Subject: Two-legged inspection robot on wheels, 60 a year

Hello,

We inspect plant rooms and cable galleries for building owners, and we build our own field equipment. We want a self-balancing robot that stands on two legs, each with a driven wheel at its foot. Our workshop will add cameras and gas sensors, and our van crews will look after it.

It carries 2 kg of instruments in or on the body. It has to pass under low pipe runs, so fold down to 270 mm overall height or less, and then raise the top of its body to at least 450 mm. Keep it within 650 mm wide and 550 mm long in any stance. One person lifts it out of the van, so 12 kg at most with its battery.

It follows a walking inspector at 2 m/s and climbs 10 degree ramps. The body must stay level when one wheel runs 50 mm higher than the other, as on a cable ramp. The rooms are dry, at 10 to 35 °C.

It must run from the six-cell 22.2 V, 5 Ah packs that we already charge in the vans: 150 x 50 x 52 mm, 760 g, XT90 plug. We need an hour per pack at an average draw of 90 W, and the pack must come out without dismantling anything.

A bystander must be able to stop it by hand from above, and the operator by radio. If it loses power at full height with its instruments aboard, the body must come down without breaking anything.

Legs get knocked in this work. A crew should be able to change a damaged leg part in half an hour with hand tools.

We expect to build 60 a year. The build cost should stay under 5,000 euros each, with any tooling paid off in the first year.

Regards,
Head of field equipment

## Design

**1. What the legs have to hold**

I size at the limits: 12 kg plus 2 kg of instruments. About 3 kg of that sits in the wheels, so the legs hold 11 kg, or 54 N each. For knocks I take 3 g. The stop button gets a 150 N slap.

**2. Raising the body without a motor at the knee**

- A plain two-link leg needs links of about 170 mm to reach 450 mm. Folded to 270 mm, its knee stands 153 mm out, and one knee motor holds 54 N x 0.153 m = 8.3 N m. That motor also swings with the leg.
- I use a five-bar leg instead. Two hips on the body, 115 mm apart, each drive a 150 mm thigh. Two 252 mm shanks meet at the axle, and the knees are passive.
- The worst level stance has both thighs 30° down. There the body rises 0.213 m per radian, so each hip holds 108 N x 0.213 / 4 = 5.8 N m.
- Turning the thighs against each other changes the leg's length. Turning them together moves the wheel fore and aft. Each leg has its own pair of hips, so the body can stay level over a cable ramp.
- Hip stops at 15° above level and 87° below give overall heights of 242 mm, over the knees, and 516 mm, over the stop button.

**3. A hip that holds, yields and brakes**

- Direct drive fails: the 60 mm stator gives 0.93 N m rated. A 30:1 reducer would hold easily, but it reflects (30/8)² = 14 times the rotor inertia of an 8:1 stage into every knock.
- One planetary stage of 12, 36 and 84 teeth gives 1 + 84/12 = 8. At 95% efficiency that is 0.93 x 8 x 0.95 = 7 N m rated and 15 N m peak, against the 5.8 N m needed.
- Heat sets the rating. At 5.8 N m the motor takes 11.5 A. I estimate 13 W with warm copper and driver, and 0.45 W/K from the case, so about 64 °C in a 35 °C room. The driver cuts back above 70 °C.
- One crossed roller bearing, 35 x 46 x 5 mm, carries each leg link without outboard support. The outer shank lies 72 mm out from its bearing and pushes with 40 N in the worst level stance, which makes 2.9 N m.

**4. Finding room for a wheel between the links**

- The wheel runs between its two shanks, so the axle is held at both ends. The thighs must therefore lie in different planes.
- The front actuator is screwed to the inside of the side plate and the rear one to the outside. With spacers of 30 and 40 mm, this sets the thighs' planes 41 mm apart.
- With one shank inboard of its thigh and the other outboard, 64 mm stays free for a hub 59 mm wide. That is 2.5 mm a side.
- Overall width is 563 mm over the knee bolts. Length is 463 mm with the thighs level, and at most 494 mm, with one leg swung fully forward and the other fully back.

**5. A driven wheel in a fork whose angle changes**

- A geared wheel motor would bring backlash into the balance control. A 10° ramp needs only 14 x 9.81 x sin 10° x 0.068 / 2 = 0.8 N m a wheel, so a direct hub motor of 3 N m rated does it.
- At 2 m/s the 136 mm tyre turns at 281 rpm, of 600.
- The inner shank holds the fixed axle through a steel torque plate. The outer shank turns on the axle on two 6901 bearings.
- The motor cable runs through the axle's 6.5 mm bore.

**6. Links that crews can replace**

- Milled aluminium links would be stiffer, but the cost aim and the expected knocks favour printed ones. They need no tooling, and the customer can print spares.
- Thighs are ASA with 15% carbon fibre, because they sit on warm spacers. Shanks are PETG with 20%. All are solid and 15 mm thick.
- Steel limiters, bushes and torque plates carry every clamp load, so the plastic can't creep under a screw.
- The price is sideways softness: I estimate 6 mm at the tyre in a 0.3 g turn.

**7. A light body with the pack in the middle**

- Two 5 mm phenolic side plates carry the hips. Aluminium of the same thickness would weigh nearly twice as much.
- Four tube posts, two cross tubes, two lengthwise tubes and a 1.9 mm deck form the frame. Printed plates close the ends.
- The pack sits centred on the deck under two straps. Leads between front and rear run through clips on the lengthwise tubes, so the pack lifts straight out of the open top.
- The deck is full, so the instruments stand on four aluminium trays of 92 x 85 mm, one in each top corner, screwed to spare holes in the side plates. With 0.5 kg on each, the load stays centred.
- The trays leave the pack, its plug and the start button free, and 150 mm between left and right for a hand on the stop button. Their floors lie 5 mm above the rim, so instruments may be 35 mm high on nominal sizes. Folded, that makes 269 mm of the 270 mm allowed.

**8. Coming down without power**

- A holding brake in each hip would add mass and length. Instead, a relay shorts each hip's supply when power goes, so the motor brakes through its driver.
- Unbraked, 11 kg falling 0.28 m brings 30 J. Braked, and at the expected mass of 10 to 11 kg plus instruments, I estimate 4 J and 21 N m a hip at the stops, where two lugs run into polyurethane buffers.
- The 40 mm stop button stands 5 mm above the rim. It is in series with the receiver's stop contact, and either one drops the relays and opens the main switch.

**Making, at 60 robots a year**

- Thighs, shanks, end plates and covers: filament printed flat. Bearing seats are finished by cutting.
- Side plates: routed from sheet, so every feature is a through cut.
- Deck, stop bracket, instrument trays and torque plates: laser-cut. Only the bracket and the trays are bent.
- Tubes and corner blocks: sawn stock, drilled in jigs. The blocks are also milled and tapped.
- Housings, flanges, carriers, bells, spacers, rims and hub covers: turned, then milled or drilled. Bearing seats and pilots are round and coaxial for this.
- Sun and planets: hobbed and case-hardened. Ring gears: broached.
- Bought: frameless motors, drivers, bearings, needle rollers, tyres, main switch, stop button, IMU and receiver. Four board designs are our own; the power board has a 20 A fuse for each drive.

**Assembly**

1. Build the actuators. Planets slide sideways into the carrier, then their pins go in. The rotor is lowered in on a guide against its magnets' pull.
2. Build the hub motors.
3. Screw two actuators and two posts to each side plate.
4. Bolt tubes and deck together and fit the boards.
5. Add the sides, then the studs and ends, then the instrument trays.
6. Fit spacers, thighs, shanks and wheels, and close the knees with M8 bolts and lock nuts.
7. Tie the wheel cables and strap in the pack. Each hip finds its angle on its upper stop at power-up.

For service, a thigh comes off with six M4 screws and its knee bolt. A shank comes off with its knee bolt and axle nut; for an inner one, the wheel's cable must also be freed from its ties, unplugged and drawn out through the nut.

**Check against the brief**

The model doesn't yet have the end bumpers and board covers asked for below.

- Height: met without instruments, 242 mm folded. With instruments 35 mm high it is 269 mm before tolerances; those of tyre, stops and trays have to be added up, and the instruments kept lower to suit. Raised, the body's rim stands at 511 mm.
- Width and length: met, 563 mm and at most 494 mm.
- Mass: 10 to 11 kg on estimate, without the bumpers and board covers asked for below; to be weighed with them against the 12 kg.
- Payload: not shown yet. Holding in level stances with the instruments centred takes 5.8 of 7 N m, but heat leaves only about 6.4 N m, as below; if a test at 35 °C fails, the hip's case needs more cooling surface. With the legs swung fully fore and aft I estimate up to 6.9 N m at the expected mass, and 7.6 N m at the 12 kg limit. In a 35 °C room the driver's 70 °C allows 5.8 x √(35 x 0.45 / 13) = 6.4 N m, so both are too much to hold for long. The controller must therefore be programmed to swing the legs back toward the middle when a hip's current averages more than 12 A over ten seconds, which is 5.8 x 12 / 11.5 = 6.1 N m; how far the legs may then go is to be tested.
- 2 m/s and 10° ramp: met on motor ratings.
- Level over 50 mm: met from 50 mm above the folded stance, as each leg has 282 mm of travel. A fully folded robot has to rise by the 50 mm, and then needs 292 mm of headroom, or 319 mm with instruments 35 mm high.
- 35 °C: to be tested.
- One hour: 111 Wh / 90 W = 1.2 h down to an empty pack. An hour takes 81% of it, so the low-battery limit must lie below 19%; the draw is to be tested.
- Pack removal: met, two straps and a plug.
- The customer's packs: size and plug fit. The drives can take 142 A for a second; whether the packs give that has to be asked, and if they don't, the drivers' current limits must be lowered.
- Stop by hand and radio: provided; to be tested.
- Power loss: missed. The hips are braked, but on two wheels the robot then tips until an end touches the floor, and nothing cushions that. Before release both ends need rubber bumpers along their lower and upper edges, to spare the robot and the legs of whoever pressed the button; tipping tests from full height with 2 kg aboard must set their thickness, and show that the knees, which can touch first, survive.
- Half-hour repair: to be tested.
- Knocks: not shown. At 3 g a hip sees 3 x 5.8 = 17 N m; the printed links' strength at windows and screw holes has to be worked out for that and for the stops' 21 N m, then tested.
- Cost: not costed; this has to be done before release, with the jigs and the ring gears' broach spread over 60 robots. Printed links, sawn tube, passive knees and the absence of moulds serve it.
- Other weak spots: the links flex sideways, the open top leaves the boards bare, and the deck is full. If driving tests show that the flex upsets the balance, the links need a stiffer section. A screw dropped in at a pack change could short the pack and start a fire, so before release the boards need insulating covers beside the pack's way out. Their shape has to be worked out round the leads that rise from the sockets, and how warm the boards then run is to be tested.

design.py (build123d, millimetres) builds the pieces and their assembly, and ends with product, the parts list, where each made piece names the folder of its shop programs. Its other words: bodies: what moves as one, the first standing still; joins: how the copies of a body hold; joints: a tree, each at 0 in the pose drawn; stops: copies that meet at the end of a range; loops: pins that close a linkage; couples: gears, screws, belts and cables; rolls: how it runs on the floor; cables: drawn only; order: each copy with the way it comes from, and how far; show: about six seconds of the product at work; along: threaded on before the wire is fixed; yearly: how many are made in a year; spec: the ratings, loads, sizes and flows of such a product; drives: what moves each axis; tools: tool points with their payload; balances: it walks, flies, swims or balances. Part 1 of 4:

FILE: design.py
"""Wheeled biped robot: two five-bar legs on four planetary hip actuators, and two hub-motor wheels.

The front looks toward -x and the left leg is at -y. Heights on the body count from the hip axes.
"""
import math
from functools import cache

from build123d import *


# ---------------------------------------------------------------- five-bar leg
HIP_X = 57.5                      # each hip from the middle
THIGH, SHANK = 150, 252           # axis to axis
FRONT_DROP, REAR_DROP = 11, 20    # thighs below level, as it stands
HIP_UP, HIP_DOWN = 15, 87         # stops above and below level; on the upper ones the inner shank is 9 off its spacer
LINK_T = 15
# The links are printed solid in carbon-filled filament, which the parts list names beside its base resin
THIGH_FILAMENT = "ASA-CF15, 15% carbon fibre, 5.2 GPa and 78 MPa in bending"
SHANK_FILAMENT = "PETG-CF20, 20% carbon fibre, 6 GPa and 100 MPa in bending"
KNEE_GAP = 4                      # filled by the thrust bearing
TYRE_R = 68

# ---------------------------------------------------------------- holes
M25_CLEAR, M3_CLEAR, M4_CLEAR = 2.9, 3.4, 4.5
M25_TAP, M3_TAP, M4_TAP = 2.05, 2.5, 3.3
CLINCH_HOLE = 4.2                 # self-clinching M3 standoffs
LEAD_IN, BOND_GAP = 0.4, 0.06
SHAFT_FIT, SEAT_FIT, PRINT_FIT = 0.005, 0.01, 0.05    # interference of a bearing on a shaft, in metal and in plastic
SLIP_FIT = 0.01                   # play of a bearing ring that is pushed home by hand
DOWEL, DOWEL_PRESS, DOWEL_DRILL, DOWEL_CLEAR = (3, 8), 0.01, 2.8, 3.1
M3_LIMITER = (3.3, 5, 7, 0.5)     # steel compression limiters carry every clamp through plastic: bore, outside, head and its height
M4_LIMITER = (4.3, 6, 8, 0.8)

# ---------------------------------------------------------------- body plates
BODY_X, BODY_Y, TOP = 150, 160, 50    # end plates' outer face, side plates' inner face, top edge
PLATE_T = 5
SIDE_BOTTOM, FOOT = -53, -73
SIDE_WINDOWS = [[(137, 39), (91, 39), (102, 28), (137, 28)], [(134, 14), (118, 14), (118, -28)],
                [(137, 4), (137, -41), (116, -41)], [(19, -23), (19, -42), (35, -42)]]
SIDE_WINDOW_R = 1.8
SIDE_SPARE_HOLES = [(0, 45), (20, 45), (73, 45), (115, 45), (135, 45), (7.5, -30), (7.5, -47), (42, -44)]
SIDE_EYE, SIDE_EYE_D = (0, 34), 6
HIP_OPENING, HEAD_OPENING = 65, 6
LEAD_NOTCH_W = 6.4                # in the rear opening for the phase leads, one for either side of the robot
END_ARCH, END_LEG_W = -43, 30
END_WINDOWS = [[(133, 46), (155, 46), (155, 27)], [(42, 35), (92, 35), (92, 12)], [(101, 37), (101, 13), (125, 13)],
               [(67, -2), (125, -2), (125, -29)], [(56, -16), (56, -28), (85, -28)], [(140, -48), (140, -58), (151, -58)]]
END_WINDOW_R = 1.2
END_SLOT_AT, END_SLOT = (145, -12), (46, 15)
END_SPARE_HOLES = [(100, 45.5), (120, 45.5)]
END_SEAM = 0.2
COVER_W, COVER_BOTTOM, COVER_R = 104, -28, 33
COVER_SCREWS = [(20, 45.5), (47, 3.5), (47, -22.5)]
END_HOLE = M3_LIMITER[1] - PRINT_FIT

# ---------------------------------------------------------------- stop button in the open top, behind the front cover
BRACKET_W, BRACKET_T, BRACKET_BEND, BRACKET_CORNER = 106, 3.04, 4, 5
SHELF_Z, SHELF_L, BUTTON_REACH, BUTTON_HOLE = 25, 62, 40, 22.3
BUTTON_D, BUTTON_H, BUTTON_HEAD_H, BUTTON_COLLAR = 40, 30, 9, (30, 8)
BUTTON_BODY, BUTTON_STEM, BUTTON_THREAD_L, BUTTON_NUT = (22, 36), (12, 8), 14, (22, 29, 5)

# ---------------------------------------------------------------- instrument trays in the top corners
TRAY_L, TRAY_W, TRAY_T, TRAY_BEND, TRAY_CORNER = 92, 85, 1.9, 2, 5
TRAY_BOTTOM, TRAY_TOP = 41, 55                    # the flange ends above the actuators; the floor is level with the stop button
TRAY_HOLES = SIDE_SPARE_HOLES[2:4]
TRAY_X = sum(x for x, _ in TRAY_HOLES) / 2        # midway between its screws, so one tray serves all four corners
TRAY_GRID = 20                                    # M4 holes for the instruments

# ---------------------------------------------------------------- tube frame
TUBE_WALL = 1.4
POST_L, POST_W, POST_H = 41.275, 28.575, 103.5    # 40 x 30 tube in the nearest inch stock
POST_X, POST_Y = BODY_X - PLATE_T - POST_L / 2, BODY_Y - POST_W / 2
POST_SIDE_PITCH, POST_SIDE_ROWS = 30, (6, 25)     # side plate screws; rows from the tube's end
POST_END_PITCH, POST_END_ROW = 20, 10             # end plate screws
BLOCK_L, BLOCK_W, BLOCK_WEB = 38.1, 25.4, 6       # corner block in each end of a post
BLOCK_H = sum(POST_SIDE_ROWS)                     # so one block serves both ends, the same way up
BLOCK_TAP, BLOCK_EDGE, STUD_PROUD = 8, 0.5, 7.5
BLOCK_UPPER_SLOT, BLOCK_LOWER_SLOT = (-11.5, 6), (-12, 12)    # from and to along the block; they leave the web round the lower studs
RIVET_NUT = (5, 6.2, 6)                           # in the cross tube for each lower stud: body, length, countersunk head
CROSS_W, CROSS_H = 60.325, 19.05                  # 60 x 20 tube in the nearest inch stock
CROSS_X = POST_X - POST_L / 2 - CROSS_W / 2
FRAME_BOLT_PITCH, FRAME_BOLT_Y = 44, (127, 151)
CRUSH_SLEEVE, SLEEVE_HOLE = (3.2, 5, 17.5), 5.1   # round each frame screw; it drops in through the cross tube's upper wall
RAIL_W, RAIL_H, RAIL_L = 38.1, 9.525, 206         # lengthwise tube over the deck's edge
RAIL_Y, RAIL_ACCESS = BODY_Y - RAIL_W / 2, 6.5    # the screws bear on its lower wall
DECK_T, DECK_W, DECK_R = 1.9, 318, 4
DECK_Z = FOOT + CROSS_H
DECK_TOP = DECK_Z + DECK_T
FRAME_BOLTS = [(e * CROSS_X + d * FRAME_BOLT_PITCH / 2, s * y) for e in (-1, 1) for d in (-1, 1) for s in (-1, 1) for y in FRAME_BOLT_Y]

# ---------------------------------------------------------------- on the deck
PCB_T, PCB_R, PCB_HOLE, PCB_EDGE, STANDOFF_H = 1.6, 3, 3.2, 4, 8
BOARD_Z = DECK_Z + STANDOFF_H
POWER_AT, POWER_SIZE, POWER_WING = (68, 0), (66, 108), 30    # the wing, toward the rear, carries the hips' brake relays
DECK_TONGUE = (POWER_AT[0] + POWER_SIZE[0] / 2 + POWER_WING + 2, POWER_SIZE[1] + 4)    # under that wing: its end, its width
CONTROL_AT, CONTROL_SIZE = (-78, 0), (48, 80)
ADAPTER_AT, ADAPTER_SIZE = (-74, -76), (54, 52)
BUS_AT, BUS_SIZE = (-78, 72), (40, 44)
IMU_AT, IMU_SIZE = (-41, 0), (20, 40)
DRIVER_AT, DRIVER_SIZE = [(70, -88), (70, 88)], (60, 58)
SWITCH_AT, SWITCH_SIZE = (10, -104), (58, 30)
RECEIVER_AT, RECEIVER_SIZE = (-41, 62), (22, 40, 9)
RESISTOR_AT, RESISTOR_SIZE, RESISTOR_PITCH = (3, 100), (50, 16, 16), (39.7, 21.4)    # 50 W housing with two feet on a diagonal
RESISTOR_FOOT, RESISTOR_LUG = (10, 8, 2.5), 6
BATTERY_SIZE, PAD_T = (50, 150, 52), 2
STRAP_Y, STRAP_W, STRAP_T, STRAP_SLOT = 45, 20, 1.2, (22, 3)
STRAP_X = BATTERY_SIZE[0] / 2 + STRAP_T / 2
GROMMET_AT, GROMMET_HOLE = (-33, 106), 12
CLIP_X, CLIP_Y, CLIP_WINDOW, CLIP_W, CLIP_WALL, CLIP_BASE = (0, 30), 132, (10, 7), 8, 1.2, (16, 18, 2)    # on the lengthwise tubes; they keep the harness off the battery
RAIL_TOP = DECK_TOP + RAIL_H

# ---------------------------------------------------------------- hip actuator; z from its mounting face toward the output
CASE_D, CASE_L, CASE_BORE, CASE_FLOOR = 80, 23, 68, -5
CASE_PCD, CASE_TAP = 74, 9
CASE_PIN_D, CASE_PIN_DEPTH, CASE_PIN_ANGLE = 2, 2, 67.5
NOSE_D, NOSE_FOOT_D, NOSE_H = 58.6, 63, 2.6
WEB_T, DISH_R, DISH_DEPTH, DISH_CORNER = 2.4, (29, 34.5), 1, 1.7
FIN_GROOVES, FIN_PITCH, FIN_GROOVE_W, FIN_DEPTH, FIN_START, FIN_ANGLE = 6, 3.8, 2, 1.5, -3, 22.5
OUTPUT_Z = 5
# inside of the actuator
MAIN_BEARING, MAIN_Z = (35, 46, 5), -3            # crossed roller ring: bore, outside, width
MAIN_TOP = MAIN_Z + MAIN_BEARING[2]               # neither thin ring is pressed: the flange clamps the outer, the spacer the inner
FLANGE_SEAT_D, FLANGE_SEAT_Z, FLANGE_GAP, FLANGE_TOP, FLANGE_EDGE = 56, 1.2, 0.1, 5.9, 1.2
FLANGE_BORE, FLANGE_CLAMP_D, FLANGE_RELIEF, FLANGE_PCD = 39.3, (42.4, 46.4), 0.3, 51
FLANGE_SCREW_COUNT, FLANGE_HEAD_W, FLANGE_HEAD_Z = 10, 5.6, 4.3
SEAL, SEAL_GROOVE_D, SEAL_GROOVE_W, SEAL_Z = (39, 1.5), 41.6, 2, 4.1    # greased O-ring on the spacer's skirt, squeezed 13%
STOP_R, LUG_T, LUG_W, LUG_TOP = 22.5, 4.9, 8, 18  # two lugs of the flange run between buffers in the spacer
STOP_MIDDLE, STOP_SWEEP = (HIP_DOWN - HIP_UP) / 2, (HIP_DOWN + HIP_UP) / 2    # the middle lies one pitch of the flange's screws below level
FLANGE_DOWEL_DEPTH = 4.5
RELIEF_D, RELIEF_Z = 42, -3.6
BOSS_D, BOSS_END, BOSS_BORE, BOSS_STEP_D = 42, -21, 35, 45
REGISTER_D, REGISTER_Z = 69.4, -21.5              # takes the back plate's pilot, which stands round the rotor
LEAD_ANGLE, LEAD_SLOT_W, LEAD_SLOT_R, LEAD_SLOT_FLOOR = 112.5, 5.6, (27, 34.6), -2.5
PHASE_D, PHASE_PITCH, PHASE_BEND = 1.5, 1.55, 4.5    # three leads of 1 mm2 in PTFE, side by side
PHASE_R, PHASE_FRONT_Z, PHASE_BACK_Z = 35.7, -3.35, -30.1
POTTING_R, POTTING_END, POTTING_CORNER = 30, REGISTER_Z, 2
MODULE, SUN_TEETH, PLANET_TEETH, SHIFT, BACKLASH = 0.4, 12, 36, 0.3, 0.03
RING_TEETH = SUN_TEETH + 2 * PLANET_TEETH
RATIO = 1 + RING_TEETH / SUN_TEETH
PLANET_R, PLANET_ANGLES = MODULE * (SUN_TEETH + PLANET_TEETH) / 2, (0, 120, 240)
GEAR_W, GEAR_Z = 8, -12.3
RING_D, RING_PRESS = 38, 0.05
NEEDLE_D = 8                                      # HK0408 drawn cup, in an N6 bore
PIN_D, PIN_L, PIN_PRESS, PIN_MOUTH = 4, 23.8, 0.02, 4.6
SHIM = (4.1, 10, 0.2)                             # on both sides of a planet; they leave it 0.2 of end play
CARRIER_BACK, CARRIER_COLLAR_D, CARRIER_RELIEF_D, OUTPUT_PCD = -4, 37.4, 7, 26
CARRIER_TOP = OUTPUT_Z - 0.2                      # clear of the spacer, which bears on the inner ring
CAGE_D, CAGE_T, CAGE_BORE, CAGE_Z = 31.5, 2.7, 10, -12.6    # the carrier's cage, and the wall that holds the pins' far ends
CAGE_WINDOW_W, CAGE_WINDOW_R, CAGE_WINDOW_X = 18.6, 2.5, 2  # a window for each planet; three pillars stay between them
CAGE_BACK = CAGE_Z - CAGE_T
SUN_SHAFT_D, SUN_PRESS, SUN_NOSE, SUN_ROOT, SUN_END = 4, 0.01, -0.3, -12.8, -23
SUN_KNURL_D, SUN_KNURL_Z = 4.06, (-18, -14.3)     # ground crests of a straight knurl
SUN_BEARING, ROTOR_BEARING = (4, 5.6, 9, 4), (8, 10.6, 16, 5)    # 684 and 688: bore, inner ring, outside, width
STATOR_D, STATOR_H, STATOR_Z, STATOR_SLOTS, COIL_END = 60, 15, -7, 24, 1.5
ROTOR_D, ROTOR_BORE, ROTOR_POLES, ROTOR_FRONT = 67, 60.8, 28, -7
BELL_D, BELL_FRONT, BELL_BACK, BELL_NOSE_D, BELL_HUB_D, BELL_HUB_Z = 64.6, -24.2, -26, 9, 12, -16
BELL_RIM_BORE, BELL_RIM_Z = 61, (STATOR_Z - STATOR_H, -24)    # the rim lies in the magnet ring's skirt
BELL_CUP_D, BELL_CUP_BORE, BELL_CUP_Z = 61.4, 58.8, -22.7     # behind it a cup goes round the coils' ends
BELL_HOLE_D, BELL_HOLE_PCD, BELL_STEP_D = 15, 42, 10.4
ROTOR_BEARING_Z, ROTOR_END = -26.8, -33
WAVE_SPRING, WAVE_ROOM = (12, 15.8, 1.2), 1       # behind the 688, which slides in its seat; it holds the sun's teeth against the 684
MAGNET_D, MAGNET_H = 6, 2.5
BACK_T, BACK_PILOT_H = 3, 1.2
BACK_Z = -CASE_L - BACK_T
DRUM_D, DRUM_BORE, DRUM_Z = 64.8, 62.4, BACK_Z - PLATE_T    # the back plate's drum takes the bell; on a rear hip it lies in the side plate
ROTOR_ROOM_D, ROTOR_ROOM_Z = 67.7, -24.6
BACK_SEAT_D, BACK_SEAT_BORE, BACK_SEAT_Z, BACK_WELL_Z, BACK_LIP_D, BACK_HUB_D = 55, 42, -35.5, -33.8, 13, 20
BACK_PCD, BACK_SLOT_R, CHANNEL_Z = 48.5, 31.3, -28.8    # the leads pass the plate at its rim and run in on its outer face
PLUG, PLUG_R, PLUG_PIN, PLUG_PITCH = (12, 5.2, 5.6), 18, (1.5, 5), 3.5   # their plug lies in that channel, and the driver's pins enter it
FOC_D, FOC_SOCKET, FOC_SOCKET_Y = 53, (16, 6, 8), 13
CAP_D, CAP_Z, CAP_T, CAP_WINDOW, CAP_WINDOW_R = 58, -44, 1.5, (19, 9), 2
CAP_RING_BORE, CAP_GAP = 42.6, 0.3                # the cover seats on the driver's rim, clear of the back plate
PILOT_PLAY = 0.08

# ---------------------------------------------------------------- hip spacer and thigh
SPACER_D, FRONT_SPACER_L, REAR_SPACER_L = 53, 30, 40
SPACER_BORE, SPACER_FLOOR = 34, 6
SKIRT_D, SKIRT_H, SKIRT_EDGE, DOWEL_HOLE = 39, 3, 0.5, 4.1    # pilot over the carrier; it clamps the bearing's inner ring on the collar, and that grip carries 30 N m
SPACER_UNDER, TRACK_W, TRACK_Z = 1.3, 5.8, 13.5   # two tracks in the underside take the lugs
BUFFER_D, BUFFER_H = 6, 12                        # in each end of a track
BUFFER_ANGLE = STOP_SWEEP + math.degrees(math.asin((LUG_W + BUFFER_D) / 2 / STOP_R))
SPIGOT_H, SPIGOT_PLAY = 2, 0.3                    # the thigh's pilot in the spacer
THIGH_SCREW_R, THIGH_SCREW_ANGLES, THIGH_TAP = 22, (40, 90, 140, 220, 270, 320), 11
THIGH_BORE, THIGH_TIP_R = 31, 18.5
THIGH_HOLE = M4_LIMITER[1] + 0.1                  # the limiters are bonded in, and carry the hip's torque into the print
THIGH_WINDOWS = [[(31.5, 19), (132, 13.5), (26, -14)], [(46, -19), (134, 12.5), (138, -13.5)]]
THIGH_WINDOW_R, SHANK_WINDOW_R, LINK_EDGE = 3, 2.5, 0.5

# ---------------------------------------------------------------- shanks and knees
SHANK_KNEE_R, SHANK_NECK_R, SHANK_BOSS_R, SHANK_BLEND_R = 24, 16, 26, 3
SHANK_WINDOWS = [[(20, -18.5), (29, 11.5), (110, -15)], [(50, 16.5), (91, 16), (109, -11)],
                 [(105, 14), (124, -12), (198, 11)], [(150, -11), (211, 10), (224, -9.5)]]
KNEE_BEARING, KNEE_WEB, KNEE_WEB_BORE = (8, 12.5, 22, 7), 2, 18     # 608
THRUST = (15, 28)                                                   # AXK1528 between two AS washers
BUSH_D, BUSH_COLLAR_D, BUSH_NOSE_H, SLEEVE_D, KNEE_BOLT_HOLE = 12, 14.9, 0.6, 11.6, 8.1
KNEE_CAP_D, KNEE_CAP_T, KNEE_CAP_STEP, KNEE_CAP_EDGE = 27, 2, 0.5, 0.5
KNEE_CAP_DISH_D, KNEE_CAP_RIM_H = 21, 0.6
KNEE_STACK = 2 * KNEE_BEARING[3] + KNEE_WEB
TORQUE_PLATE, TORQUE_PLATE_T, TORQUE_PLATE_PLAY = (40, 17), 7.94, 0.5    # keyed to the axle's flats and bedded in epoxy
AXLE_HOLE, AXLE_PLAY = 12.2, 0.2
NUT_POCKET_D, INNER_NUT_DEPTH = 25, LINK_T - TORQUE_PLATE_T             # the axle's nut clamps on the plate, not on plastic
ANKLE_BEARING, ANKLE_WEB, ANKLE_WEB_BORE, ANKLE_PROUD = (12, 15.8, 24, 6), 1.5, 21, 1.5    # 6901
KNEE_SEAT_D, ANKLE_SEAT_D = KNEE_BEARING[2] - PRINT_FIT, ANKLE_BEARING[2] - PRINT_FIT
WEB_PLAY = 0.3                                    # a web is thinner than its sleeve, so that the bolt doesn't load the balls
KNEE_WEB_Z = (KNEE_BEARING[3] + WEB_PLAY, KNEE_BEARING[3] + KNEE_WEB)
ANKLE_WEB_Z = (ANKLE_BEARING[3] - ANKLE_PROUD + WEB_PLAY, ANKLE_BEARING[3] - ANKLE_PROUD + ANKLE_WEB)
ANKLE_SLEEVE_BORE, ANKLE_SLEEVE_D, ANKLE_SHIM_T = 12.1, 15, 0.5    # the shim keeps the nut off the outer ring
CABLE_D, TIE_W, TIE_T = 5, 3.6, 1
TIE_X, TIE_LOOP = (94, 66), (14, LINK_T + 0.1)    # left and right: round the chord beside the first window, and the cable
COIL_TIE_AT, COIL_TIE_LOOP = (76, 21), (29, 22.5)   # round the left cable's spare loop and the lower chord

# ---------------------------------------------------------------- hub motor; z outward from the middle of the tyre
TYRE_HALF, TYRE_SHOULDER_R, TREAD_DEPTH, TREAD_W, TREAD_PITCHES = 22, 59, 1.2, 1.2, 12
TREAD_START, TREAD_ENDS = (-8.5, 23), [(23.5, -19.5), (4.5, -6)]    # a long and a short groove to each pitch: round the tyre, across it
WALL_RING_R, WALL_RING_W, WALL_RING_DEPTH = 57, 0.8, 0.4    # moulded ring on each sidewall
HUB_D, HUB_FLANGE_T, HUB_BOSS_D, HUB_BOSS_Z, HUB_PCD = 108, 5, 72, 29.5, 94
HUB_HEAD_D, HUB_HEAD_DEPTH, HUB_EDGE = 6.5, 2.6, 0.8
# inside of the hub motor
RIM_D, RIM_BORE, RIM_HALF, RIM_STOP_D, RIM_TAP = 101, 88, 14.5, 86, 8
HUB_PILOT_H, HUB_PILOT_PLAY, HUB_RECESS_D, HUB_RECESS_Z, HUB_LIP_D = 2, 0.1, 84, 17, 24
HUB_POCKET_R, HUB_POCKET_Z, HUB_RIB_T, HUB_POCKET_CORNER = (19.5, 33.5), 27, 3, 3.4
HUB_BEARING, HUB_BEARING_Z, HUB_END_PLAY = (15, 20.4, 32, 9), 18.5, 0.2    # 6002
HUB_SEAT_FIT = 0.018
HUB_STATOR_D, HUB_STATOR_HALF, HUB_YOKE_D, HUB_SLOTS, HUB_COIL_END = 78, 9, 50, 27, 3
HUB_MAGNET_BORE, HUB_MAGNET_HALF, HUB_POLES = 79, 10.5, 30
AXLE_SEAT_D, AXLE_COLLAR_D, AXLE_THREAD, AXLE_PITCH, AXLE_FLATS = 17, 20, 12, 1.25, 10    # M12 x 1.25 ends
AXLE_IN, AXLE_OUT, AXLE_BORE, AXLE_BORE_END, AXLE_RECESS = -53.5, 51.5, 6.5, -8, 4
AXLE_BUSH_L = 30                                  # rubber sleeve round the cable in the axle's mouth
AXLE_PORT_Z, AXLE_PORT_D, PORT_BUSH = -13.5, 6.5, (5.6, 6.6, 4)
KEY, KEY_DEPTH, KEY_Z = (14, 5, 5), 3, 1                                   # DIN 6885 A
HALL_R, HALL_ANGLE, HALL_SCREW_R, HALL_SCREW_ANGLE, HALL_Z, HALL_HOLE = (16, 41.6), 36, 20.5, 20, -13, 2.7

# ---------------------------------------------------------------- planes of a leg, from the middle of the robot outward
FRONT_CASE_Y = BODY_Y                             # front actuator inside the side plate
REAR_CASE_Y = BODY_Y + PLATE_T - BACK_Z           # rear actuator outside it
FRONT_THIGH_Y = FRONT_CASE_Y + OUTPUT_Z + FRONT_SPACER_L
REAR_THIGH_Y = REAR_CASE_Y + OUTPUT_Z + REAR_SPACER_L
INNER_SHANK_Y = FRONT_THIGH_Y - KNEE_GAP - LINK_T
OUTER_SHANK_Y = REAR_THIGH_Y + LINK_T + KNEE_GAP
WHEEL_Y = (INNER_SHANK_Y + LINK_T + OUTER_SHANK_Y) / 2
FORK_HALF = OUTER_SHANK_Y - WHEEL_Y
ANKLE_Z = FORK_HALF - ANKLE_PROUD
ANKLE_STACK = 2 * ANKLE_BEARING[3] + ANKLE_WEB
ANKLE_THREAD_Z = ANKLE_Z + ANKLE_STACK - 0.5      # the thread ends under the bearing's chamfer


def polar(r, angle):
    return r * math.cos(math.radians(angle)), r * math.sin(math.radians(angle))


def heading(a, b):
    return math.degrees(math.atan2(b[1] - a[1], b[0] - a[0]))


def leg_points(front_drop, rear_drop):
    """Front knee, rear knee and axle as (x, z) from the middle of the hips."""
    front = Vector(-HIP_X, 0) + Vector(*polar(THIGH, 180 + front_drop))
    rear = Vector(HIP_X, 0) + Vector(*polar(THIGH, -rear_drop))
    span = rear - front
    axle = (front + rear) / 2 + Vector(span.Y, -span.X).normalized() * math.sqrt(SHANK ** 2 - span.length ** 2 / 4)
    return [(p.X, p.Y) for p in (front, rear, axle)]


FRONT_KNEE, REAR_KNEE, AXLE = leg_points(FRONT_DROP, REAR_DROP)
HIP_Z = TYRE_R - AXLE[1]


def both_ways(points):
    """The points and their mirror images across x = 0."""
    return sorted({(s * x, y) for x, y in points for s in (-1, 1)})


def circle_of(r, count, start=0):
    return [polar(r, start + 360 * i / count) for i in range(count)]


def corner_holes(size, at=(0, 0)):
    return [(at[0] + a * (size[0] / 2 - PCB_EDGE), at[1] + b * (size[1] / 2 - PCB_EDGE)) for a in (-1, 1) for b in (-1, 1)]


def end_holes(size, at=(0, 0)):
    """Two holes on the long middle line of a narrow module."""
    dx, dy = (size[0] / 2 - PCB_EDGE, 0) if size[0] > size[1] else (0, size[1] / 2 - PCB_EDGE)
    return [(at[0] + s * dx, at[1] + s * dy) for s in (-1, 1)]


POWER_HOLES = corner_holes(POWER_SIZE) + corner_holes(POWER_SIZE, (POWER_WING, 0))[2:]
STANDOFFS = [*[(POWER_AT[0] + x, POWER_AT[1] + y) for x, y in POWER_HOLES], *corner_holes(CONTROL_SIZE, CONTROL_AT), *corner_holes(ADAPTER_SIZE, ADAPTER_AT),
             *corner_holes(BUS_SIZE, BUS_AT), *[p for at in DRIVER_AT for p in corner_holes(DRIVER_SIZE, at)],
             *end_holes(IMU_SIZE, IMU_AT), *end_holes(SWITCH_SIZE, SWITCH_AT)]
POST_SCREW_X = [POST_X + d * POST_SIDE_PITCH / 2 for d in (-1, 1)]
POST_SCREW_Y = [POST_Y + d * POST_END_PITCH / 2 for d in (-1, 1)]
SIDE_TOP_SCREWS = both_ways([(x, FOOT + POST_H - POST_SIDE_ROWS[0]) for x in POST_SCREW_X])
SIDE_LOW_SCREWS = both_ways([(x, FOOT + POST_SIDE_ROWS[1]) for x in POST_SCREW_X])
END_TOP_Z, END_LOW_Z = FOOT + POST_H - POST_END_ROW, FOOT + POST_END_ROW
CASE_SCREWS = circle_of(CASE_PCD / 2, 8)
MOUNT_SCREWS, BACK_SCREWS = CASE_SCREWS[::2], CASE_SCREWS[1::2]
CAP_SCREWS = circle_of(BACK_PCD / 2, 3, 60)
PLANET_PINS, OUTPUT_SCREWS = [polar(PLANET_R, a) for a in PLANET_ANGLES], circle_of(OUTPUT_PCD / 2, 6, 30)
FLANGE_SCREWS, FLANGE_DOWELS = circle_of(FLANGE_PCD / 2, FLANGE_SCREW_COUNT, 180 / FLANGE_SCREW_COUNT), circle_of(FLANGE_PCD / 2, 2)
FLANGE_DOWEL_HOLES = [p for way in (-1, 1) for p in circle_of(FLANGE_PCD / 2, 2, way * STOP_MIDDLE)]    # a pair for either hand of hip
BUFFERS = [polar(STOP_R, turn + way * BUFFER_ANGLE) for turn in (0, 180) for way in (-1, 1)]
RESISTOR_HOLES = [(s * RESISTOR_PITCH[0] / 2, s * RESISTOR_PITCH[1] / 2) for s in (-1, 1)]
RESISTOR_SCREWS = [(RESISTOR_AT[0] + x, RESISTOR_AT[1] + y) for x, y in RESISTOR_HOLES]
BRACKET_SCREWS = both_ways(COVER_SCREWS[1:])
TRAY_SCREWS = both_ways(TRAY_HOLES)
THIGH_SCREWS = [polar(THIGH_SCREW_R, a) for a in THIGH_SCREW_ANGLES]
HUB_SCREWS = circle_of(HUB_PCD / 2, 6)
HALL_SCREWS = [polar(HALL_SCREW_R, s * HALL_SCREW_ANGLE) for s in (-1, 1)]
FIN_OFFSETS = [(i - (FIN_GROOVES - 1) / 2) * FIN_PITCH for i in range(FIN_GROOVES)]
UP = (Align.CENTER, Align.CENTER, Align.MIN)
DOWN = (Align.CENTER, Align.CENTER, Align.MAX)


# ================================================================ sketches that several pieces use
def half_section(points):
    """A closed outline of (radius, z), to revolve about Z."""
    with BuildSketch(Plane.XZ) as section:
        with BuildLine():
            Polyline(*points, close=True)
        make_face()
    return section.sketch


def windows(outlines, radius, flip=(1, 1)):
    """Lightening windows with round corners."""
    with BuildSketch() as cutouts:
        for outline in outlines:
            with BuildLine():
                FilletPolyline(*[(flip[0] * x, flip[1] * y) for x, y in outline], radius=radius, close=True)
            make_face()
    return cutouts.sketch


def pockets_between_ribs(radii, count, rib, corner, z):
    """A ring of pockets, with a rib on +X and at every pitch."""
    with BuildSketch(Plane.XY.offset(z)) as pockets:
        Circle(radii[1])
        Circle(radii[0], mode=Mode.SUBTRACT)
        with PolarLocations(radii[1], count):
            Rectangle(radii[1], rib, mode=Mode.SUBTRACT)
        fillet(pockets.vertices(), corner)
    return pockets.sketch


def flank(teeth, shift, thinning, radius):
    """Half the angle that a 20 degree involute tooth spans at a radius."""
    pitch, pressure = MODULE * teeth / 2, math.radians(20)
    roll = math.acos(min(1, pitch * math.cos(pressure) / radius))
    thickness = MODULE * (math.pi / 2 + 2 * shift * math.tan(pressure)) - thinning
    return math.degrees(thickness / (2 * pitch) + math.tan(pressure) - pressure - math.tan(roll) + roll)


def tooth_radii(teeth, shift, internal=False):
    """Inner and outer radius of the toothed outline."""
    middle = MODULE * (teeth / 2 + shift)
    return (middle - MODULE, middle + 1.25 * MODULE) if internal else (middle - 1.25 * MODULE, middle + MODULE)


def gear_outline(teeth, shift, internal=False):
    """Involute teeth with one on +X; for an internal gear, its opening with a tooth space on +X."""
    inner, outer = tooth_radii(teeth, shift, internal)
    start = max(inner, MODULE * teeth / 2 * math.cos(math.radians(20)))
    radii = (start, (start + outer) / 2, outer)
    spans = [flank(teeth, shift, -BACKLASH if internal else BACKLASH, r) for r in radii]
    edges = []
    for i in range(teeth):
        angle = 360 * i / teeth
        rise, fall = ([polar(r, angle + way * s) for r, s in zip(radii, spans)] for way in (-1, 1))
        feet = [polar(inner, angle + way * spans[0]) for way in (-1, 1)]
        edges += [Edge.make_three_point_arc(*rise), Edge.make_line(rise[2], fall[2]), Edge.make_three_point_arc(*fall),
                  Edge.make_line(feet[1], polar(inner, angle + 360 / teeth - spans[0]))]
        if start > inner:
            edges += [Edge.make_line(feet[0], rise[0]), Edge.make_line(fall[0], feet[1])]
    return Face(Wire(edges))


def ring(bore, outside, height, edge=0):
    with BuildPart() as part:
        Cylinder(outside / 2, height, align=UP)
        Hole(bore / 2)
        if edge:
            chamfer(part.edges().filter_by(GeomType.CIRCLE), edge)
    return part.part


def tube_section(width, height):
    with BuildSketch() as section:
        Rectangle(width, height)
        Rectangle(width - 2 * TUBE_WALL, height - 2 * TUBE_WALL, mode=Mode.SUBTRACT)
    return section.sketch


# ================================================================ body
def side_plate_outline():
    with BuildSketch() as plate:
        with Locations((0, (TOP + SIDE_BOTTOM) / 2)):
            Rectangle(2 * BODY_X, TOP - SIDE_BOTTOM)
        for side in (-1, 1):
            add(windows(SIDE_WINDOWS, SIDE_WINDOW_R, (side, 1)), mode=Mode.SUBTRACT)
        with GridLocations(2 * HIP_X, 0, 2, 1):
            Circle(HIP_OPENING / 2, mode=Mode.SUBTRACT)
    return plate.sketch


SIDE_SCREW_HOLES = [*both_ways(SIDE_SPARE_HOLES), *SIDE_TOP_SCREWS, *SIDE_LOW_SCREWS,
                    *[(x - HIP_X, z) for x, z in CASE_SCREWS], *[(x + HIP_X, z) for x, z in MOUNT_SCREWS]]
SIDE_HEAD_HOLES = [(x + HIP_X, z) for x, z in BACK_SCREWS]    # they take the actuator's own screw heads


def make_side_plate():
    with BuildPart() as plate:
        extrude(side_plate_outline(), PLATE_T)
        with Locations(*SIDE_SCREW_HOLES):
            Hole(M3_CLEAR / 2)
        with Locations(*SIDE_HEAD_HOLES):
            Hole(HEAD_OPENING / 2)
        with Locations(SIDE_EYE):
            Hole(SIDE_EYE_D / 2)
        with BuildSketch(), Locations((HIP_X, 0)):
            for way in (-1, 1):
                add(radial_slot(*LEAD_SLOT_R, LEAD_NOTCH_W, 0, way * LEAD_ANGLE))
        extrude(amount=PLATE_T, mode=Mode.SUBTRACT)
    return plate.part


def make_end_plate():
    """One half of an end of the body; the cover splices two of them."""
    seam, leg = END_SEAM / 2, BODY_Y - END_LEG_W
    with BuildPart() as plate:
        with BuildSketch():
            Polygon((seam, TOP), (seam, END_ARCH), (leg, END_ARCH), (leg, FOOT), (BODY_Y, FOOT), (BODY_Y, TOP), align=None)
            add(windows(END_WINDOWS, END_WINDOW_R), mode=Mode.SUBTRACT)
            with Locations(END_SLOT_AT):
                SlotOverall(*END_SLOT, rotation=90, mode=Mode.SUBTRACT)
        extrude(amount=PLATE_T)
        with Locations(*END_SPARE_HOLES):
            Hole(M3_CLEAR / 2)
        with Locations(*COVER_SCREWS, *[(y, z) for y in POST_SCREW_Y for z in (END_TOP_Z, END_LOW_Z)]):
            Hole(END_HOLE / 2)
    return plate.part


def make_end_cover():
    with BuildPart() as cover:
        with BuildSketch() as outline:
            with Locations((0, (TOP + COVER_BOTTOM) / 2)):
                Rectangle(COVER_W, TOP - COVER_BOTTOM)
            fillet(outline.vertices().group_by(Axis.Y)[-1], COVER_R)
        extrude(amount=PLATE_T)
        with Locations(*both_ways(COVER_SCREWS)):
            Hole(END_HOLE / 2)
    return cover.part


def make_stop_bracket():
    """Bent angle on the front cover's four lower screws; Y is up and Z points into the body."""
    with BuildPart() as bracket:
        with BuildSketch(Plane.YZ) as section:
            Polygon((COVER_BOTTOM, 0), (SHELF_Z, 0), (SHELF_Z, SHELF_L), (SHELF_Z - BRACKET_T, SHELF_L), (SHELF_Z - BRACKET_T, BRACKET_T),
                    (COVER_BOTTOM, BRACKET_T), align=None)
            fillet(section.vertices().sort_by_distance((SHELF_Z - BRACKET_T, BRACKET_T))[0], BRACKET_BEND)
            fillet(section.vertices().sort_by_distance((SHELF_Z, 0))[0], BRACKET_BEND + BRACKET_T)
        extrude(amount=BRACKET_W / 2, both=True)
        fillet(bracket.edges().filter_by(Axis.Z).group_by(Axis.Y)[0] + bracket.edges().filter_by(Axis.Y).group_by(Axis.Z)[-1], BRACKET_CORNER)
        with Locations(*BRACKET_SCREWS):
            Hole(M3_CLEAR / 2)
        with Locations(Plane.XZ), Locations((0, BUTTON_REACH)):
            Hole(BUTTON_HOLE / 2)
    return bracket.part


def make_instrument_tray():
    """Bent angle inside a side plate; Y points to the plate, and heights count from the hip axes."""
    with BuildPart() as tray:
        with BuildSketch(Plane.YZ) as section:
            Polygon((0, TRAY_BOTTOM), (0, TRAY_TOP), (-TRAY_W, TRAY_TOP), (-TRAY_W, TRAY_TOP - TRAY_T), (-TRAY_T, TRAY_TOP - TRAY_T),
                    (-TRAY_T, TRAY_BOTTOM), align=None)
            fillet(section.vertices().sort_by_distance((-TRAY_T, TRAY_TOP - TRAY_T))[0], TRAY_BEND)
            fillet(section.vertices().sort_by_distance((0, TRAY_TOP))[0], TRAY_BEND + TRAY_T)
        extrude(amount=TRAY_L / 2, both=True)
        fillet(tray.edges().filter_by(Axis.Z).group_by(Axis.Y)[0] + tray.edges().filter_by(Axis.Y).group_by(Axis.Z)[0], TRAY_CORNER)
        with Locations(Plane.XZ), Locations(*[(x - TRAY_X, z) for x, z in TRAY_HOLES]):
            Hole(M3_CLEAR / 2)
        with Locations((0, -TRAY_W / 2)), GridLocations(TRAY_GRID, TRAY_GRID, 4, 3):
            Hole(M4_CLEAR / 2)
    return tray.part


POST_SIDE_HOLES = [(d * POST_SIDE_PITCH / 2, z) for d in (-1, 1) for row in POST_SIDE_ROWS for z in (row, POST_H - row)]
POST_END_HOLES = [(d * POST_END_PITCH / 2, z) for d in (-1, 1) for z in (POST_END_ROW, POST_H - POST_END_ROW)]
BLOCK_FEET = (0, POST_H - BLOCK_H)
POST_PIN_HOLES = [(0, z + BLOCK_H / 2) for z in BLOCK_FEET]    # a pin, pressed flush, holds each block until the screws are in


def make_post():
    """Its +X wall takes the end plate."""
    with BuildPart() as post:
        extrude(tube_section(POST_L, POST_W), POST_H)
        with Locations(Plane.XZ), Locations(*POST_SIDE_HOLES):
            Hole(M3_CLEAR / 2)
        with Locations(Plane.YZ), Locations(*POST_END_HOLES):
            Hole(M3_CLEAR / 2)
        with Locations(Plane.YZ.offset(2 * TUBE_WALL - POST_L / 2)), Locations(*POST_PIN_HOLES):
            Hole(DOWEL_CLEAR / 2, depth=3 * TUBE_WALL)
    return post.part


BLOCK_TAPPED = [(d * POST_SIDE_PITCH / 2, POST_SIDE_ROWS[1]) for d in (-1, 1)]
BLOCK_THROUGH = [(d * POST_END_PITCH / 2, POST_END_ROW) for d in (-1, 1)]
BLOCK_STUDS = [(d * POST_END_PITCH / 2, BLOCK_H - POST_END_ROW) for d in (-1, 1)]
BLOCK_SLOTS = [(BLOCK_UPPER_SLOT, BLOCK_H, POST_END_ROW + BLOCK_WEB / 2), (BLOCK_LOWER_SLOT, 0, POST_END_ROW - BLOCK_WEB / 2)]    # with face and floor


def make_corner_block():
    """Fills the end of a post: tapped for the side plate and the upper studs, and a strut for the lower studs."""
    with BuildPart() as block:
        Box(BLOCK_L, BLOCK_W, BLOCK_H, align=UP)
        chamfer(block.edges().filter_by(Axis.Z, reverse=True), BLOCK_EDGE)
        for (x0, x1), face, floor in BLOCK_SLOTS:
            with Locations(((x0 + x1) / 2, 0, (face + floor) / 2)):
                Box(x1 - x0, BLOCK_W, abs(face - floor), mode=Mode.SUBTRACT)
        for side in (-1, 1):
            with Locations(Plane((0, side * BLOCK_W / 2, 0), (-side, 0, 0), (0, side, 0))), Locations(*BLOCK_TAPPED):
                CounterBoreHole(M3_TAP / 2, 3 / 2, BLOCK_TAP)
        with Locations(Plane.YZ.offset(BLOCK_L / 2)):
            with Locations(*BLOCK_THROUGH):
                Hole(M3_CLEAR / 2)
            with Locations(*BLOCK_STUDS):
                CounterBoreHole(M3_TAP / 2, 3 / 2, BLOCK_TAP, BLOCK_TAP + 2)
        with Locations(Plane((-BLOCK_L / 2, 0, BLOCK_H / 2), z_dir=(-1, 0, 0))):
            Hole((DOWEL[0] - DOWEL_PRESS) / 2, depth=BLOCK_L / 2)
    return block.part


CROSS_BOLT_HOLES = [(x - CROSS_X, y) for x, y in FRAME_BOLTS if x > 0]
CROSS_NUT_HOLES = both_ways([(y, POST_END_ROW) for y in POST_SCREW_Y])


def make_cross_tube():
    """Lies along Y on z = 0; its +X wall takes the rivet nuts for the posts."""
    with BuildPart() as tube:
        extrude(Plane.XZ * Pos(0, CROSS_H / 2) * tube_section(CROSS_W, CROSS_H), BODY_Y, both=True)
        with Locations((0, 0, CROSS_H)), Locations(*CROSS_BOLT_HOLES):
            CounterBoreHole(M3_CLEAR / 2, SLEEVE_HOLE / 2, 2 * TUBE_WALL)
        with Locations(Plane.YZ.offset(CROSS_W / 2)), Locations(*CROSS_NUT_HOLES):
            CounterSinkHole(RIVET_NUT[0] / 2, RIVET_NUT[2] / 2, 2 * TUBE_WALL, 90)
    return tube.part


RAIL_HOLES = [(x, y - RAIL_Y) for x, y in FRAME_BOLTS if y > 0]


def make_lengthwise_tube():
    with BuildPart() as tube:
        extrude(Plane.YZ * Pos(0, RAIL_H / 2) * tube_section(RAIL_W, RAIL_H), RAIL_L / 2, both=True)
        with Locations((0, 0, RAIL_H)), Locations(*RAIL_HOLES):
            CounterBoreHole(M3_CLEAR / 2, RAIL_ACCESS / 2, 2 * TUBE_WALL)
    return tube.part


def make_deck():
    with BuildPart() as deck:
        with BuildSketch() as outline:
            Rectangle(RAIL_L, DECK_W)
            Rectangle(*DECK_TONGUE, align=(Align.MIN, Align.CENTER))
            fillet(outline.vertices(), DECK_R)
            with GridLocations(2 * STRAP_X, 2 * STRAP_Y, 2, 2):
                SlotOverall(STRAP_SLOT[0] + STRAP_SLOT[1], STRAP_SLOT[1], rotation=90, mode=Mode.SUBTRACT)
        extrude(amount=DECK_T)
        with Locations(*FRAME_BOLTS, *RESISTOR_SCREWS):
            Hole(M3_CLEAR / 2)
        with Locations(*STANDOFFS):
            Hole(CLINCH_HOLE / 2)
        with Locations(*[(GROMMET_AT[0], s * GROMMET_AT[1]) for s in (-1, 1)]):
            Hole(GROMMET_HOLE / 2)
    return deck.part


# ================================================================ hip actuator
def fin_floor(offset):
    """How far the floor of a cooling groove lies from the axis."""
    return round(math.sqrt((CASE_D / 2) ** 2 - offset ** 2) - FIN_DEPTH, 1)


def housing_section():
    seat, lip = (MAIN_BEARING[1] + SLIP_FIT) / 2, FLANGE_SEAT_D / 2
    return [(lip + LEAD_IN, NOSE_H), (NOSE_D / 2, NOSE_H), (NOSE_FOOT_D / 2, 0), (CASE_D / 2 - LEAD_IN, 0), (CASE_D / 2, -LEAD_IN),
            (CASE_D / 2, -CASE_L), (REGISTER_D / 2 + LEAD_IN, -CASE_L), (REGISTER_D / 2, LEAD_IN - CASE_L), (REGISTER_D / 2, REGISTER_Z),
            (CASE_BORE / 2, REGISTER_Z), (CASE_BORE / 2, CASE_FLOOR),
            (BOSS_STEP_D / 2, CASE_FLOOR), (BOSS_STEP_D / 2, STATOR_Z), (BOSS_D / 2, STATOR_Z), (BOSS_D / 2, BOSS_END),
            (BOSS_BORE / 2, BOSS_END), (BOSS_BORE / 2, GEAR_Z), (RING_D / 2, GEAR_Z), (RING_D / 2, RELIEF_Z - LEAD_IN),
            (RING_D / 2 + LEAD_IN, RELIEF_Z), (RELIEF_D / 2, RELIEF_Z), (RELIEF_D / 2, MAIN_Z), (seat, MAIN_Z), (seat, FLANGE_SEAT_Z - LEAD_IN),
            (seat + LEAD_IN, FLANGE_SEAT_Z), (lip, FLANGE_SEAT_Z), (lip, NOSE_H - LEAD_IN)]


def radial_slot(inner, outer, width, z, angle=0):
    """A slot between two radii, which are those of its ends' centres."""
    with BuildSketch(Plane.XY.offset(z)) as slot, Locations(polar((inner + outer) / 2, angle)):
        SlotCenterToCenter(outer - inner, width, rotation=angle)
    return slot.sketch


def make_actuator_housing():
    with BuildPart() as housing:
        revolve(half_section(housing_section()), Axis.Z)
        # dishes in the face leave eight sloping webs
        extrude(pockets_between_ribs(DISH_R, 8, WEB_T, DISH_CORNER, -DISH_DEPTH), NOSE_H + DISH_DEPTH, mode=Mode.SUBTRACT)
        # eight groups of cooling grooves between the screws
        for angle in range(0, 360, 45):
            way = polar(1, angle + FIN_ANGLE)
            for offset in FIN_OFFSETS:
                floor = Plane(origin=(0, 0, FIN_START), x_dir=(0, 0, -1), z_dir=(*way, 0)).offset(fin_floor(offset))
                with BuildSketch(floor), Locations((CASE_L / 2, offset)):
                    SlotOverall(CASE_L, FIN_GROOVE_W)
        extrude(amount=2 * FIN_DEPTH, mode=Mode.SUBTRACT)
        # way for the phase leads past the rotor
        extrude(radial_slot(*LEAD_SLOT_R, LEAD_SLOT_W, LEAD_SLOT_FLOOR, LEAD_ANGLE), -CASE_L, mode=Mode.SUBTRACT)
        with Locations(Plane.XY, Plane.XY.offset(-CASE_L).reverse()), Locations(*CASE_SCREWS):
            CounterBoreHole(M3_TAP / 2, 3 / 2, CASE_TAP)
        with Locations(*circle_of(CASE_PCD / 2, 4, CASE_PIN_ANGLE)):
            Hole(CASE_PIN_D / 2, depth=CASE_PIN_DEPTH)
        with Locations((0, 0, FLANGE_SEAT_Z)):
            with Locations(*FLANGE_SCREWS):
                Hole(2.5 / 2)
            with Locations(*FLANGE_DOWELS):
                CounterBoreHole(DOWEL_DRILL / 2, (DOWEL[0] - DOWEL_PRESS) / 2, FLANGE_DOWEL_DEPTH)
    return housing.part


def flange_section():
    bore, r, under, relief = FLANGE_BORE / 2, (FLANGE_SEAT_D - PILOT_PLAY) / 2, FLANGE_SEAT_Z + FLANGE_GAP, MAIN_TOP + FLANGE_RELIEF
    inner, outer, low, high = FLANGE_CLAMP_D[0] / 2, FLANGE_CLAMP_D[1] / 2, SEAL_Z - SEAL_GROOVE_W / 2, SEAL_Z + SEAL_GROOVE_W / 2
    return [(bore + LEAD_IN, FLANGE_TOP), (bore, FLANGE_TOP - LEAD_IN), (bore, high), (SEAL_GROOVE_D / 2, high), (SEAL_GROOVE_D / 2, low), (bore, low),
            (bore, relief), (inner, relief), (inner, MAIN_TOP), (outer, MAIN_TOP), (outer, under), (r, under), (r, FLANGE_TOP - FLANGE_EDGE),
            (r - FLANGE_EDGE, FLANGE_TOP)]


def make_bearing_flange():
    """Clamps the output bearing's outer ring and holds the seal; its lugs on X are the hip's stops."""
    with BuildPart() as flange:
        revolve(half_section(flange_section()), Axis.Z)
        with BuildSketch(Plane.XY.offset(FLANGE_TOP)):
            Circle(STOP_R + LUG_T / 2)
            Circle(STOP_R - LUG_T / 2, mode=Mode.SUBTRACT)
            Rectangle(FLANGE_SEAT_D, LUG_W, mode=Mode.INTERSECT)
        extrude(amount=LUG_TOP - FLANGE_TOP)
        for at in FLANGE_SCREWS:
            extrude(radial_slot(FLANGE_PCD / 2, NOSE_FOOT_D / 2, FLANGE_HEAD_W, FLANGE_HEAD_Z, heading((0, 0), at)), LUG_TOP, mode=Mode.SUBTRACT)
        with Locations(*FLANGE_SCREWS):
            Hole(M25_CLEAR / 2)
        with Locations(*FLANGE_DOWEL_HOLES):
            Hole(DOWEL_CLEAR / 2)
    return flange.part


def make_seal():
    with BuildPart() as seal:
        Torus((SEAL[0] + SEAL[1]) / 2, SEAL[1] / 2)
    return seal.part

def make_lead_potting():
    """Resin in the housing's slot, here on +X; it holds the phase leads off the rotor."""
    with BuildPart() as potting:
        with BuildSketch(Plane.XZ) as section:
            Polygon((POTTING_R, CASE_FLOOR), (CASE_BORE / 2, CASE_FLOOR), (CASE_BORE / 2, POTTING_END), (CASE_D / 2, POTTING_END),
                    (CASE_D / 2, LEAD_SLOT_FLOOR), (POTTING_R, LEAD_SLOT_FLOOR), align=None)
            fillet(section.vertices().sort_by_distance((CASE_BORE / 2, CASE_FLOOR))[0], POTTING_CORNER)
        extrude(amount=LEAD_SLOT_W, both=True)
        extrude(radial_slot(*LEAD_SLOT_R, LEAD_SLOT_W, 0), -CASE_L, mode=Mode.INTERSECT)
        with BuildLine(Plane.XZ) as way:
            FilletPolyline((POTTING_R - 1, PHASE_FRONT_Z), (PHASE_R, PHASE_FRONT_Z), (PHASE_R, -CASE_L), radius=PHASE_BEND)
        with BuildSketch(Plane.YZ.offset(POTTING_R - 1)), Locations((0, PHASE_FRONT_Z)):
            SlotCenterToCenter(2 * PHASE_PITCH, PHASE_PITCH)
        sweep(path=way.line, mode=Mode.SUBTRACT)
    return potting.part


BACK_PILOT_D, BACK_PILOT_Z = REGISTER_D - PILOT_PLAY, BACK_PILOT_H - CASE_L
WAVE_Z = ROTOR_BEARING_Z - ROTOR_BEARING[3] - WAVE_ROOM


def back_plate_section():
    seat = (ROTOR_BEARING[2] + SLIP_FIT) / 2
    return [(seat + LEAD_IN, ROTOR_BEARING_Z), (DRUM_BORE / 2, ROTOR_BEARING_Z), (DRUM_BORE / 2, ROTOR_ROOM_Z), (ROTOR_ROOM_D / 2, ROTOR_ROOM_Z),
            (ROTOR_ROOM_D / 2, BACK_PILOT_Z), (BACK_PILOT_D / 2 - LEAD_IN, BACK_PILOT_Z),
            (BACK_PILOT_D / 2, BACK_PILOT_Z - LEAD_IN), (BACK_PILOT_D / 2, -CASE_L), (CASE_D / 2, -CASE_L), (CASE_D / 2, BACK_Z),
            (DRUM_D / 2, BACK_Z), (DRUM_D / 2, DRUM_Z + LEAD_IN), (DRUM_D / 2 - LEAD_IN, DRUM_Z),
            ((BACK_SEAT_D - PILOT_PLAY) / 2, DRUM_Z), ((BACK_SEAT_D - PILOT_PLAY) / 2, BACK_SEAT_Z + LEAD_IN),
            (BACK_SEAT_D / 2 - LEAD_IN, BACK_SEAT_Z), (BACK_SEAT_BORE / 2, BACK_SEAT_Z), (BACK_SEAT_BORE / 2, CHANNEL_Z),
            (BACK_HUB_D / 2, CHANNEL_Z), (BACK_HUB_D / 2, BACK_WELL_Z),
            (BACK_LIP_D / 2, BACK_WELL_Z), (BACK_LIP_D / 2, WAVE_Z), (seat, WAVE_Z), (seat, ROTOR_BEARING_Z - LEAD_IN)]


def make_actuator_back_plate():
    with BuildPart() as plate:
        revolve(half_section(back_plate_section()), Axis.Z)
        with Locations(*CASE_SCREWS):
            Hole(M3_CLEAR / 2)
        with Locations(*CAP_SCREWS):
            Hole(2.5 / 2)
        # slot and channel for the phase leads and their plug
        extrude(radial_slot(BACK_SLOT_R, LEAD_SLOT_R[1], LEAD_SLOT_W, CHANNEL_Z, LEAD_ANGLE), BACK_PILOT_Z - CHANNEL_Z, mode=Mode.SUBTRACT)
        extrude(radial_slot(PLUG_R, LEAD_SLOT_R[1], LEAD_SLOT_W, CHANNEL_Z, LEAD_ANGLE), BACK_SEAT_Z - CHANNEL_Z, mode=Mode.SUBTRACT)
    return plate.part


def make_phase_plug():
    with BuildPart() as plug:
        Box(*PLUG, align=DOWN)
        with Locations((0, 0, -PLUG[2])), GridLocations(PLUG_PITCH, 0, 3, 1):
            Cylinder(PLUG_PIN[0] / 2, PLUG_PIN[1] - 0.5, align=UP, mode=Mode.SUBTRACT)
    return plug.part


def cover_section():
    bore, rim, seat = BACK_SEAT_D / 2, DRUM_Z - CAP_GAP, BACK_SEAT_Z - PCB_T
    return [(0, CAP_Z), (CAP_D / 2 - LEAD_IN, CAP_Z), (CAP_D / 2, CAP_Z + LEAD_IN), (CAP_D / 2, rim), (bore + LEAD_IN, rim),
            (bore, rim - LEAD_IN), (bore, seat), (CAP_RING_BORE / 2, seat), (CAP_RING_BORE / 2, CAP_Z + CAP_T), (0, CAP_Z + CAP_T)]


def make_actuator_cover():
    with BuildPart() as cover:
        revolve(half_section(cover_section()), Axis.Z)
        with BuildSketch(Plane.XY.offset(CAP_Z)), Locations((0, FOC_SOCKET_Y)):
            RectangleRounded(*CAP_WINDOW, CAP_WINDOW_R)
        extrude(amount=CAP_T, mode=Mode.SUBTRACT)
        with Locations(*CAP_SCREWS):
            Hole(M25_CLEAR / 2)
    return cover.part


def carrier_section():
    r, seat, seat_end = (MAIN_BEARING[0] - SLIP_FIT) / 2, (SUN_BEARING[2] - SEAT_FIT) / 2, CARRIER_BACK + SUN_BEARING[3]
    cage, bore = CAGE_D / 2, CAGE_BORE / 2
    return [(bore, CAGE_BACK), (bore, CARRIER_BACK), (seat, CARRIER_BACK + bore - seat), (seat, seat_end),
            (CARRIER_RELIEF_D / 2, seat_end), (CARRIER_RELIEF_D / 2, seat_end + 1), (0, seat_end + 1), (0, CARRIER_TOP), (r - LEAD_IN, CARRIER_TOP),
            (r, CARRIER_TOP - LEAD_IN), (r, MAIN_Z), (CARRIER_COLLAR_D / 2, MAIN_Z), (CARRIER_COLLAR_D / 2, CARRIER_BACK), (cage, CARRIER_BACK),
            (cage, CAGE_BACK + LEAD_IN), (cage - LEAD_IN, CAGE_BACK)]


def cage_window(angle=0):
    """The floor of a planet's window, facing outward."""
    floor = Plane((0, 0, (CAGE_Z + CARRIER_BACK) / 2), x_dir=(*polar(1, angle + 90), 0), z_dir=(*polar(1, angle), 0)).offset(CAGE_WINDOW_X)
    with BuildSketch(floor) as window:
        RectangleRounded(CAGE_WINDOW_W, CARRIER_BACK - CAGE_Z, CAGE_WINDOW_R)
    return window.sketch


def make_carrier():
    """Output flange and planet cage in one piece, so that both ends of a pin lie in one reamed hole; the pins stand out as the spacer's dowels."""
    with BuildPart() as carrier:
        revolve(half_section(carrier_section()), Axis.Z)
        with Locations(Plane.XY.offset(CAGE_BACK).reverse()), Locations(*PLANET_PINS):
            CounterSinkHole((PIN_D - PIN_PRESS) / 2, PIN_MOUTH / 2, counter_sink_angle=90)
        with Locations((0, 0, CARRIER_TOP)), Locations(*OUTPUT_SCREWS):
            Hole(4 / 2, depth=CARRIER_TOP - CARRIER_BACK + CAGE_WINDOW_R)
        for angle in PLANET_ANGLES:
            extrude(cage_window(angle), CAGE_D / 2, mode=Mode.SUBTRACT)
    return carrier.part


def sun_section():
    nose, shank, tip = (SUN_SHAFT_D - SLIP_FIT) / 2, (SUN_SHAFT_D + SUN_PRESS) / 2, tooth_radii(SUN_TEETH, SHIFT)[1]
    return [(0, SUN_NOSE), (nose - LEAD_IN, SUN_NOSE), (nose, SUN_NOSE - LEAD_IN), (nose, CARRIER_BACK),
            (tip - LEAD_IN, CARRIER_BACK), (tip, CARRIER_BACK - LEAD_IN), (tip, SUN_ROOT),
            (shank, SUN_ROOT), (shank, SUN_KNURL_Z[1]), (SUN_KNURL_D / 2, SUN_KNURL_Z[1]), (SUN_KNURL_D / 2, SUN_KNURL_Z[0]), (shank, SUN_KNURL_Z[0]),
            (shank, SUN_END + LEAD_IN), (shank - LEAD_IN, SUN_END), (0, SUN_END)]


def make_sun_gear():
    """Its nose slides into the 684, and the chamfered teeth find the planets."""
    with BuildPart() as sun:
        revolve(half_section(sun_section()), Axis.Z)
        with BuildSketch(Plane.XY.offset(SUN_ROOT)):
            Circle(SUN_SHAFT_D)
            add(gear_outline(SUN_TEETH, SHIFT), mode=Mode.SUBTRACT)
        extrude(amount=CARRIER_BACK - SUN_ROOT, mode=Mode.SUBTRACT)
    return sun.part


def make_planet_gear():
    with BuildPart() as planet:
        extrude(gear_outline(PLANET_TEETH, -SHIFT), GEAR_W, dir=(0, 0, 1))
        Hole((NEEDLE_D - SEAT_FIT) / 2)
    return planet.part


def ring_gear_section():
    r = (RING_D + RING_PRESS) / 2
    return [(0, 0), (r - LEAD_IN, 0), (r, LEAD_IN), (r, GEAR_W), (0, GEAR_W)]


def make_ring_gear():
    with BuildPart() as gear:
        revolve(half_section(ring_gear_section()), Axis.Z)
        extrude(gear_outline(RING_TEETH, -SHIFT, internal=True), GEAR_W, dir=(0, 0, 1), mode=Mode.SUBTRACT)
    return gear.part
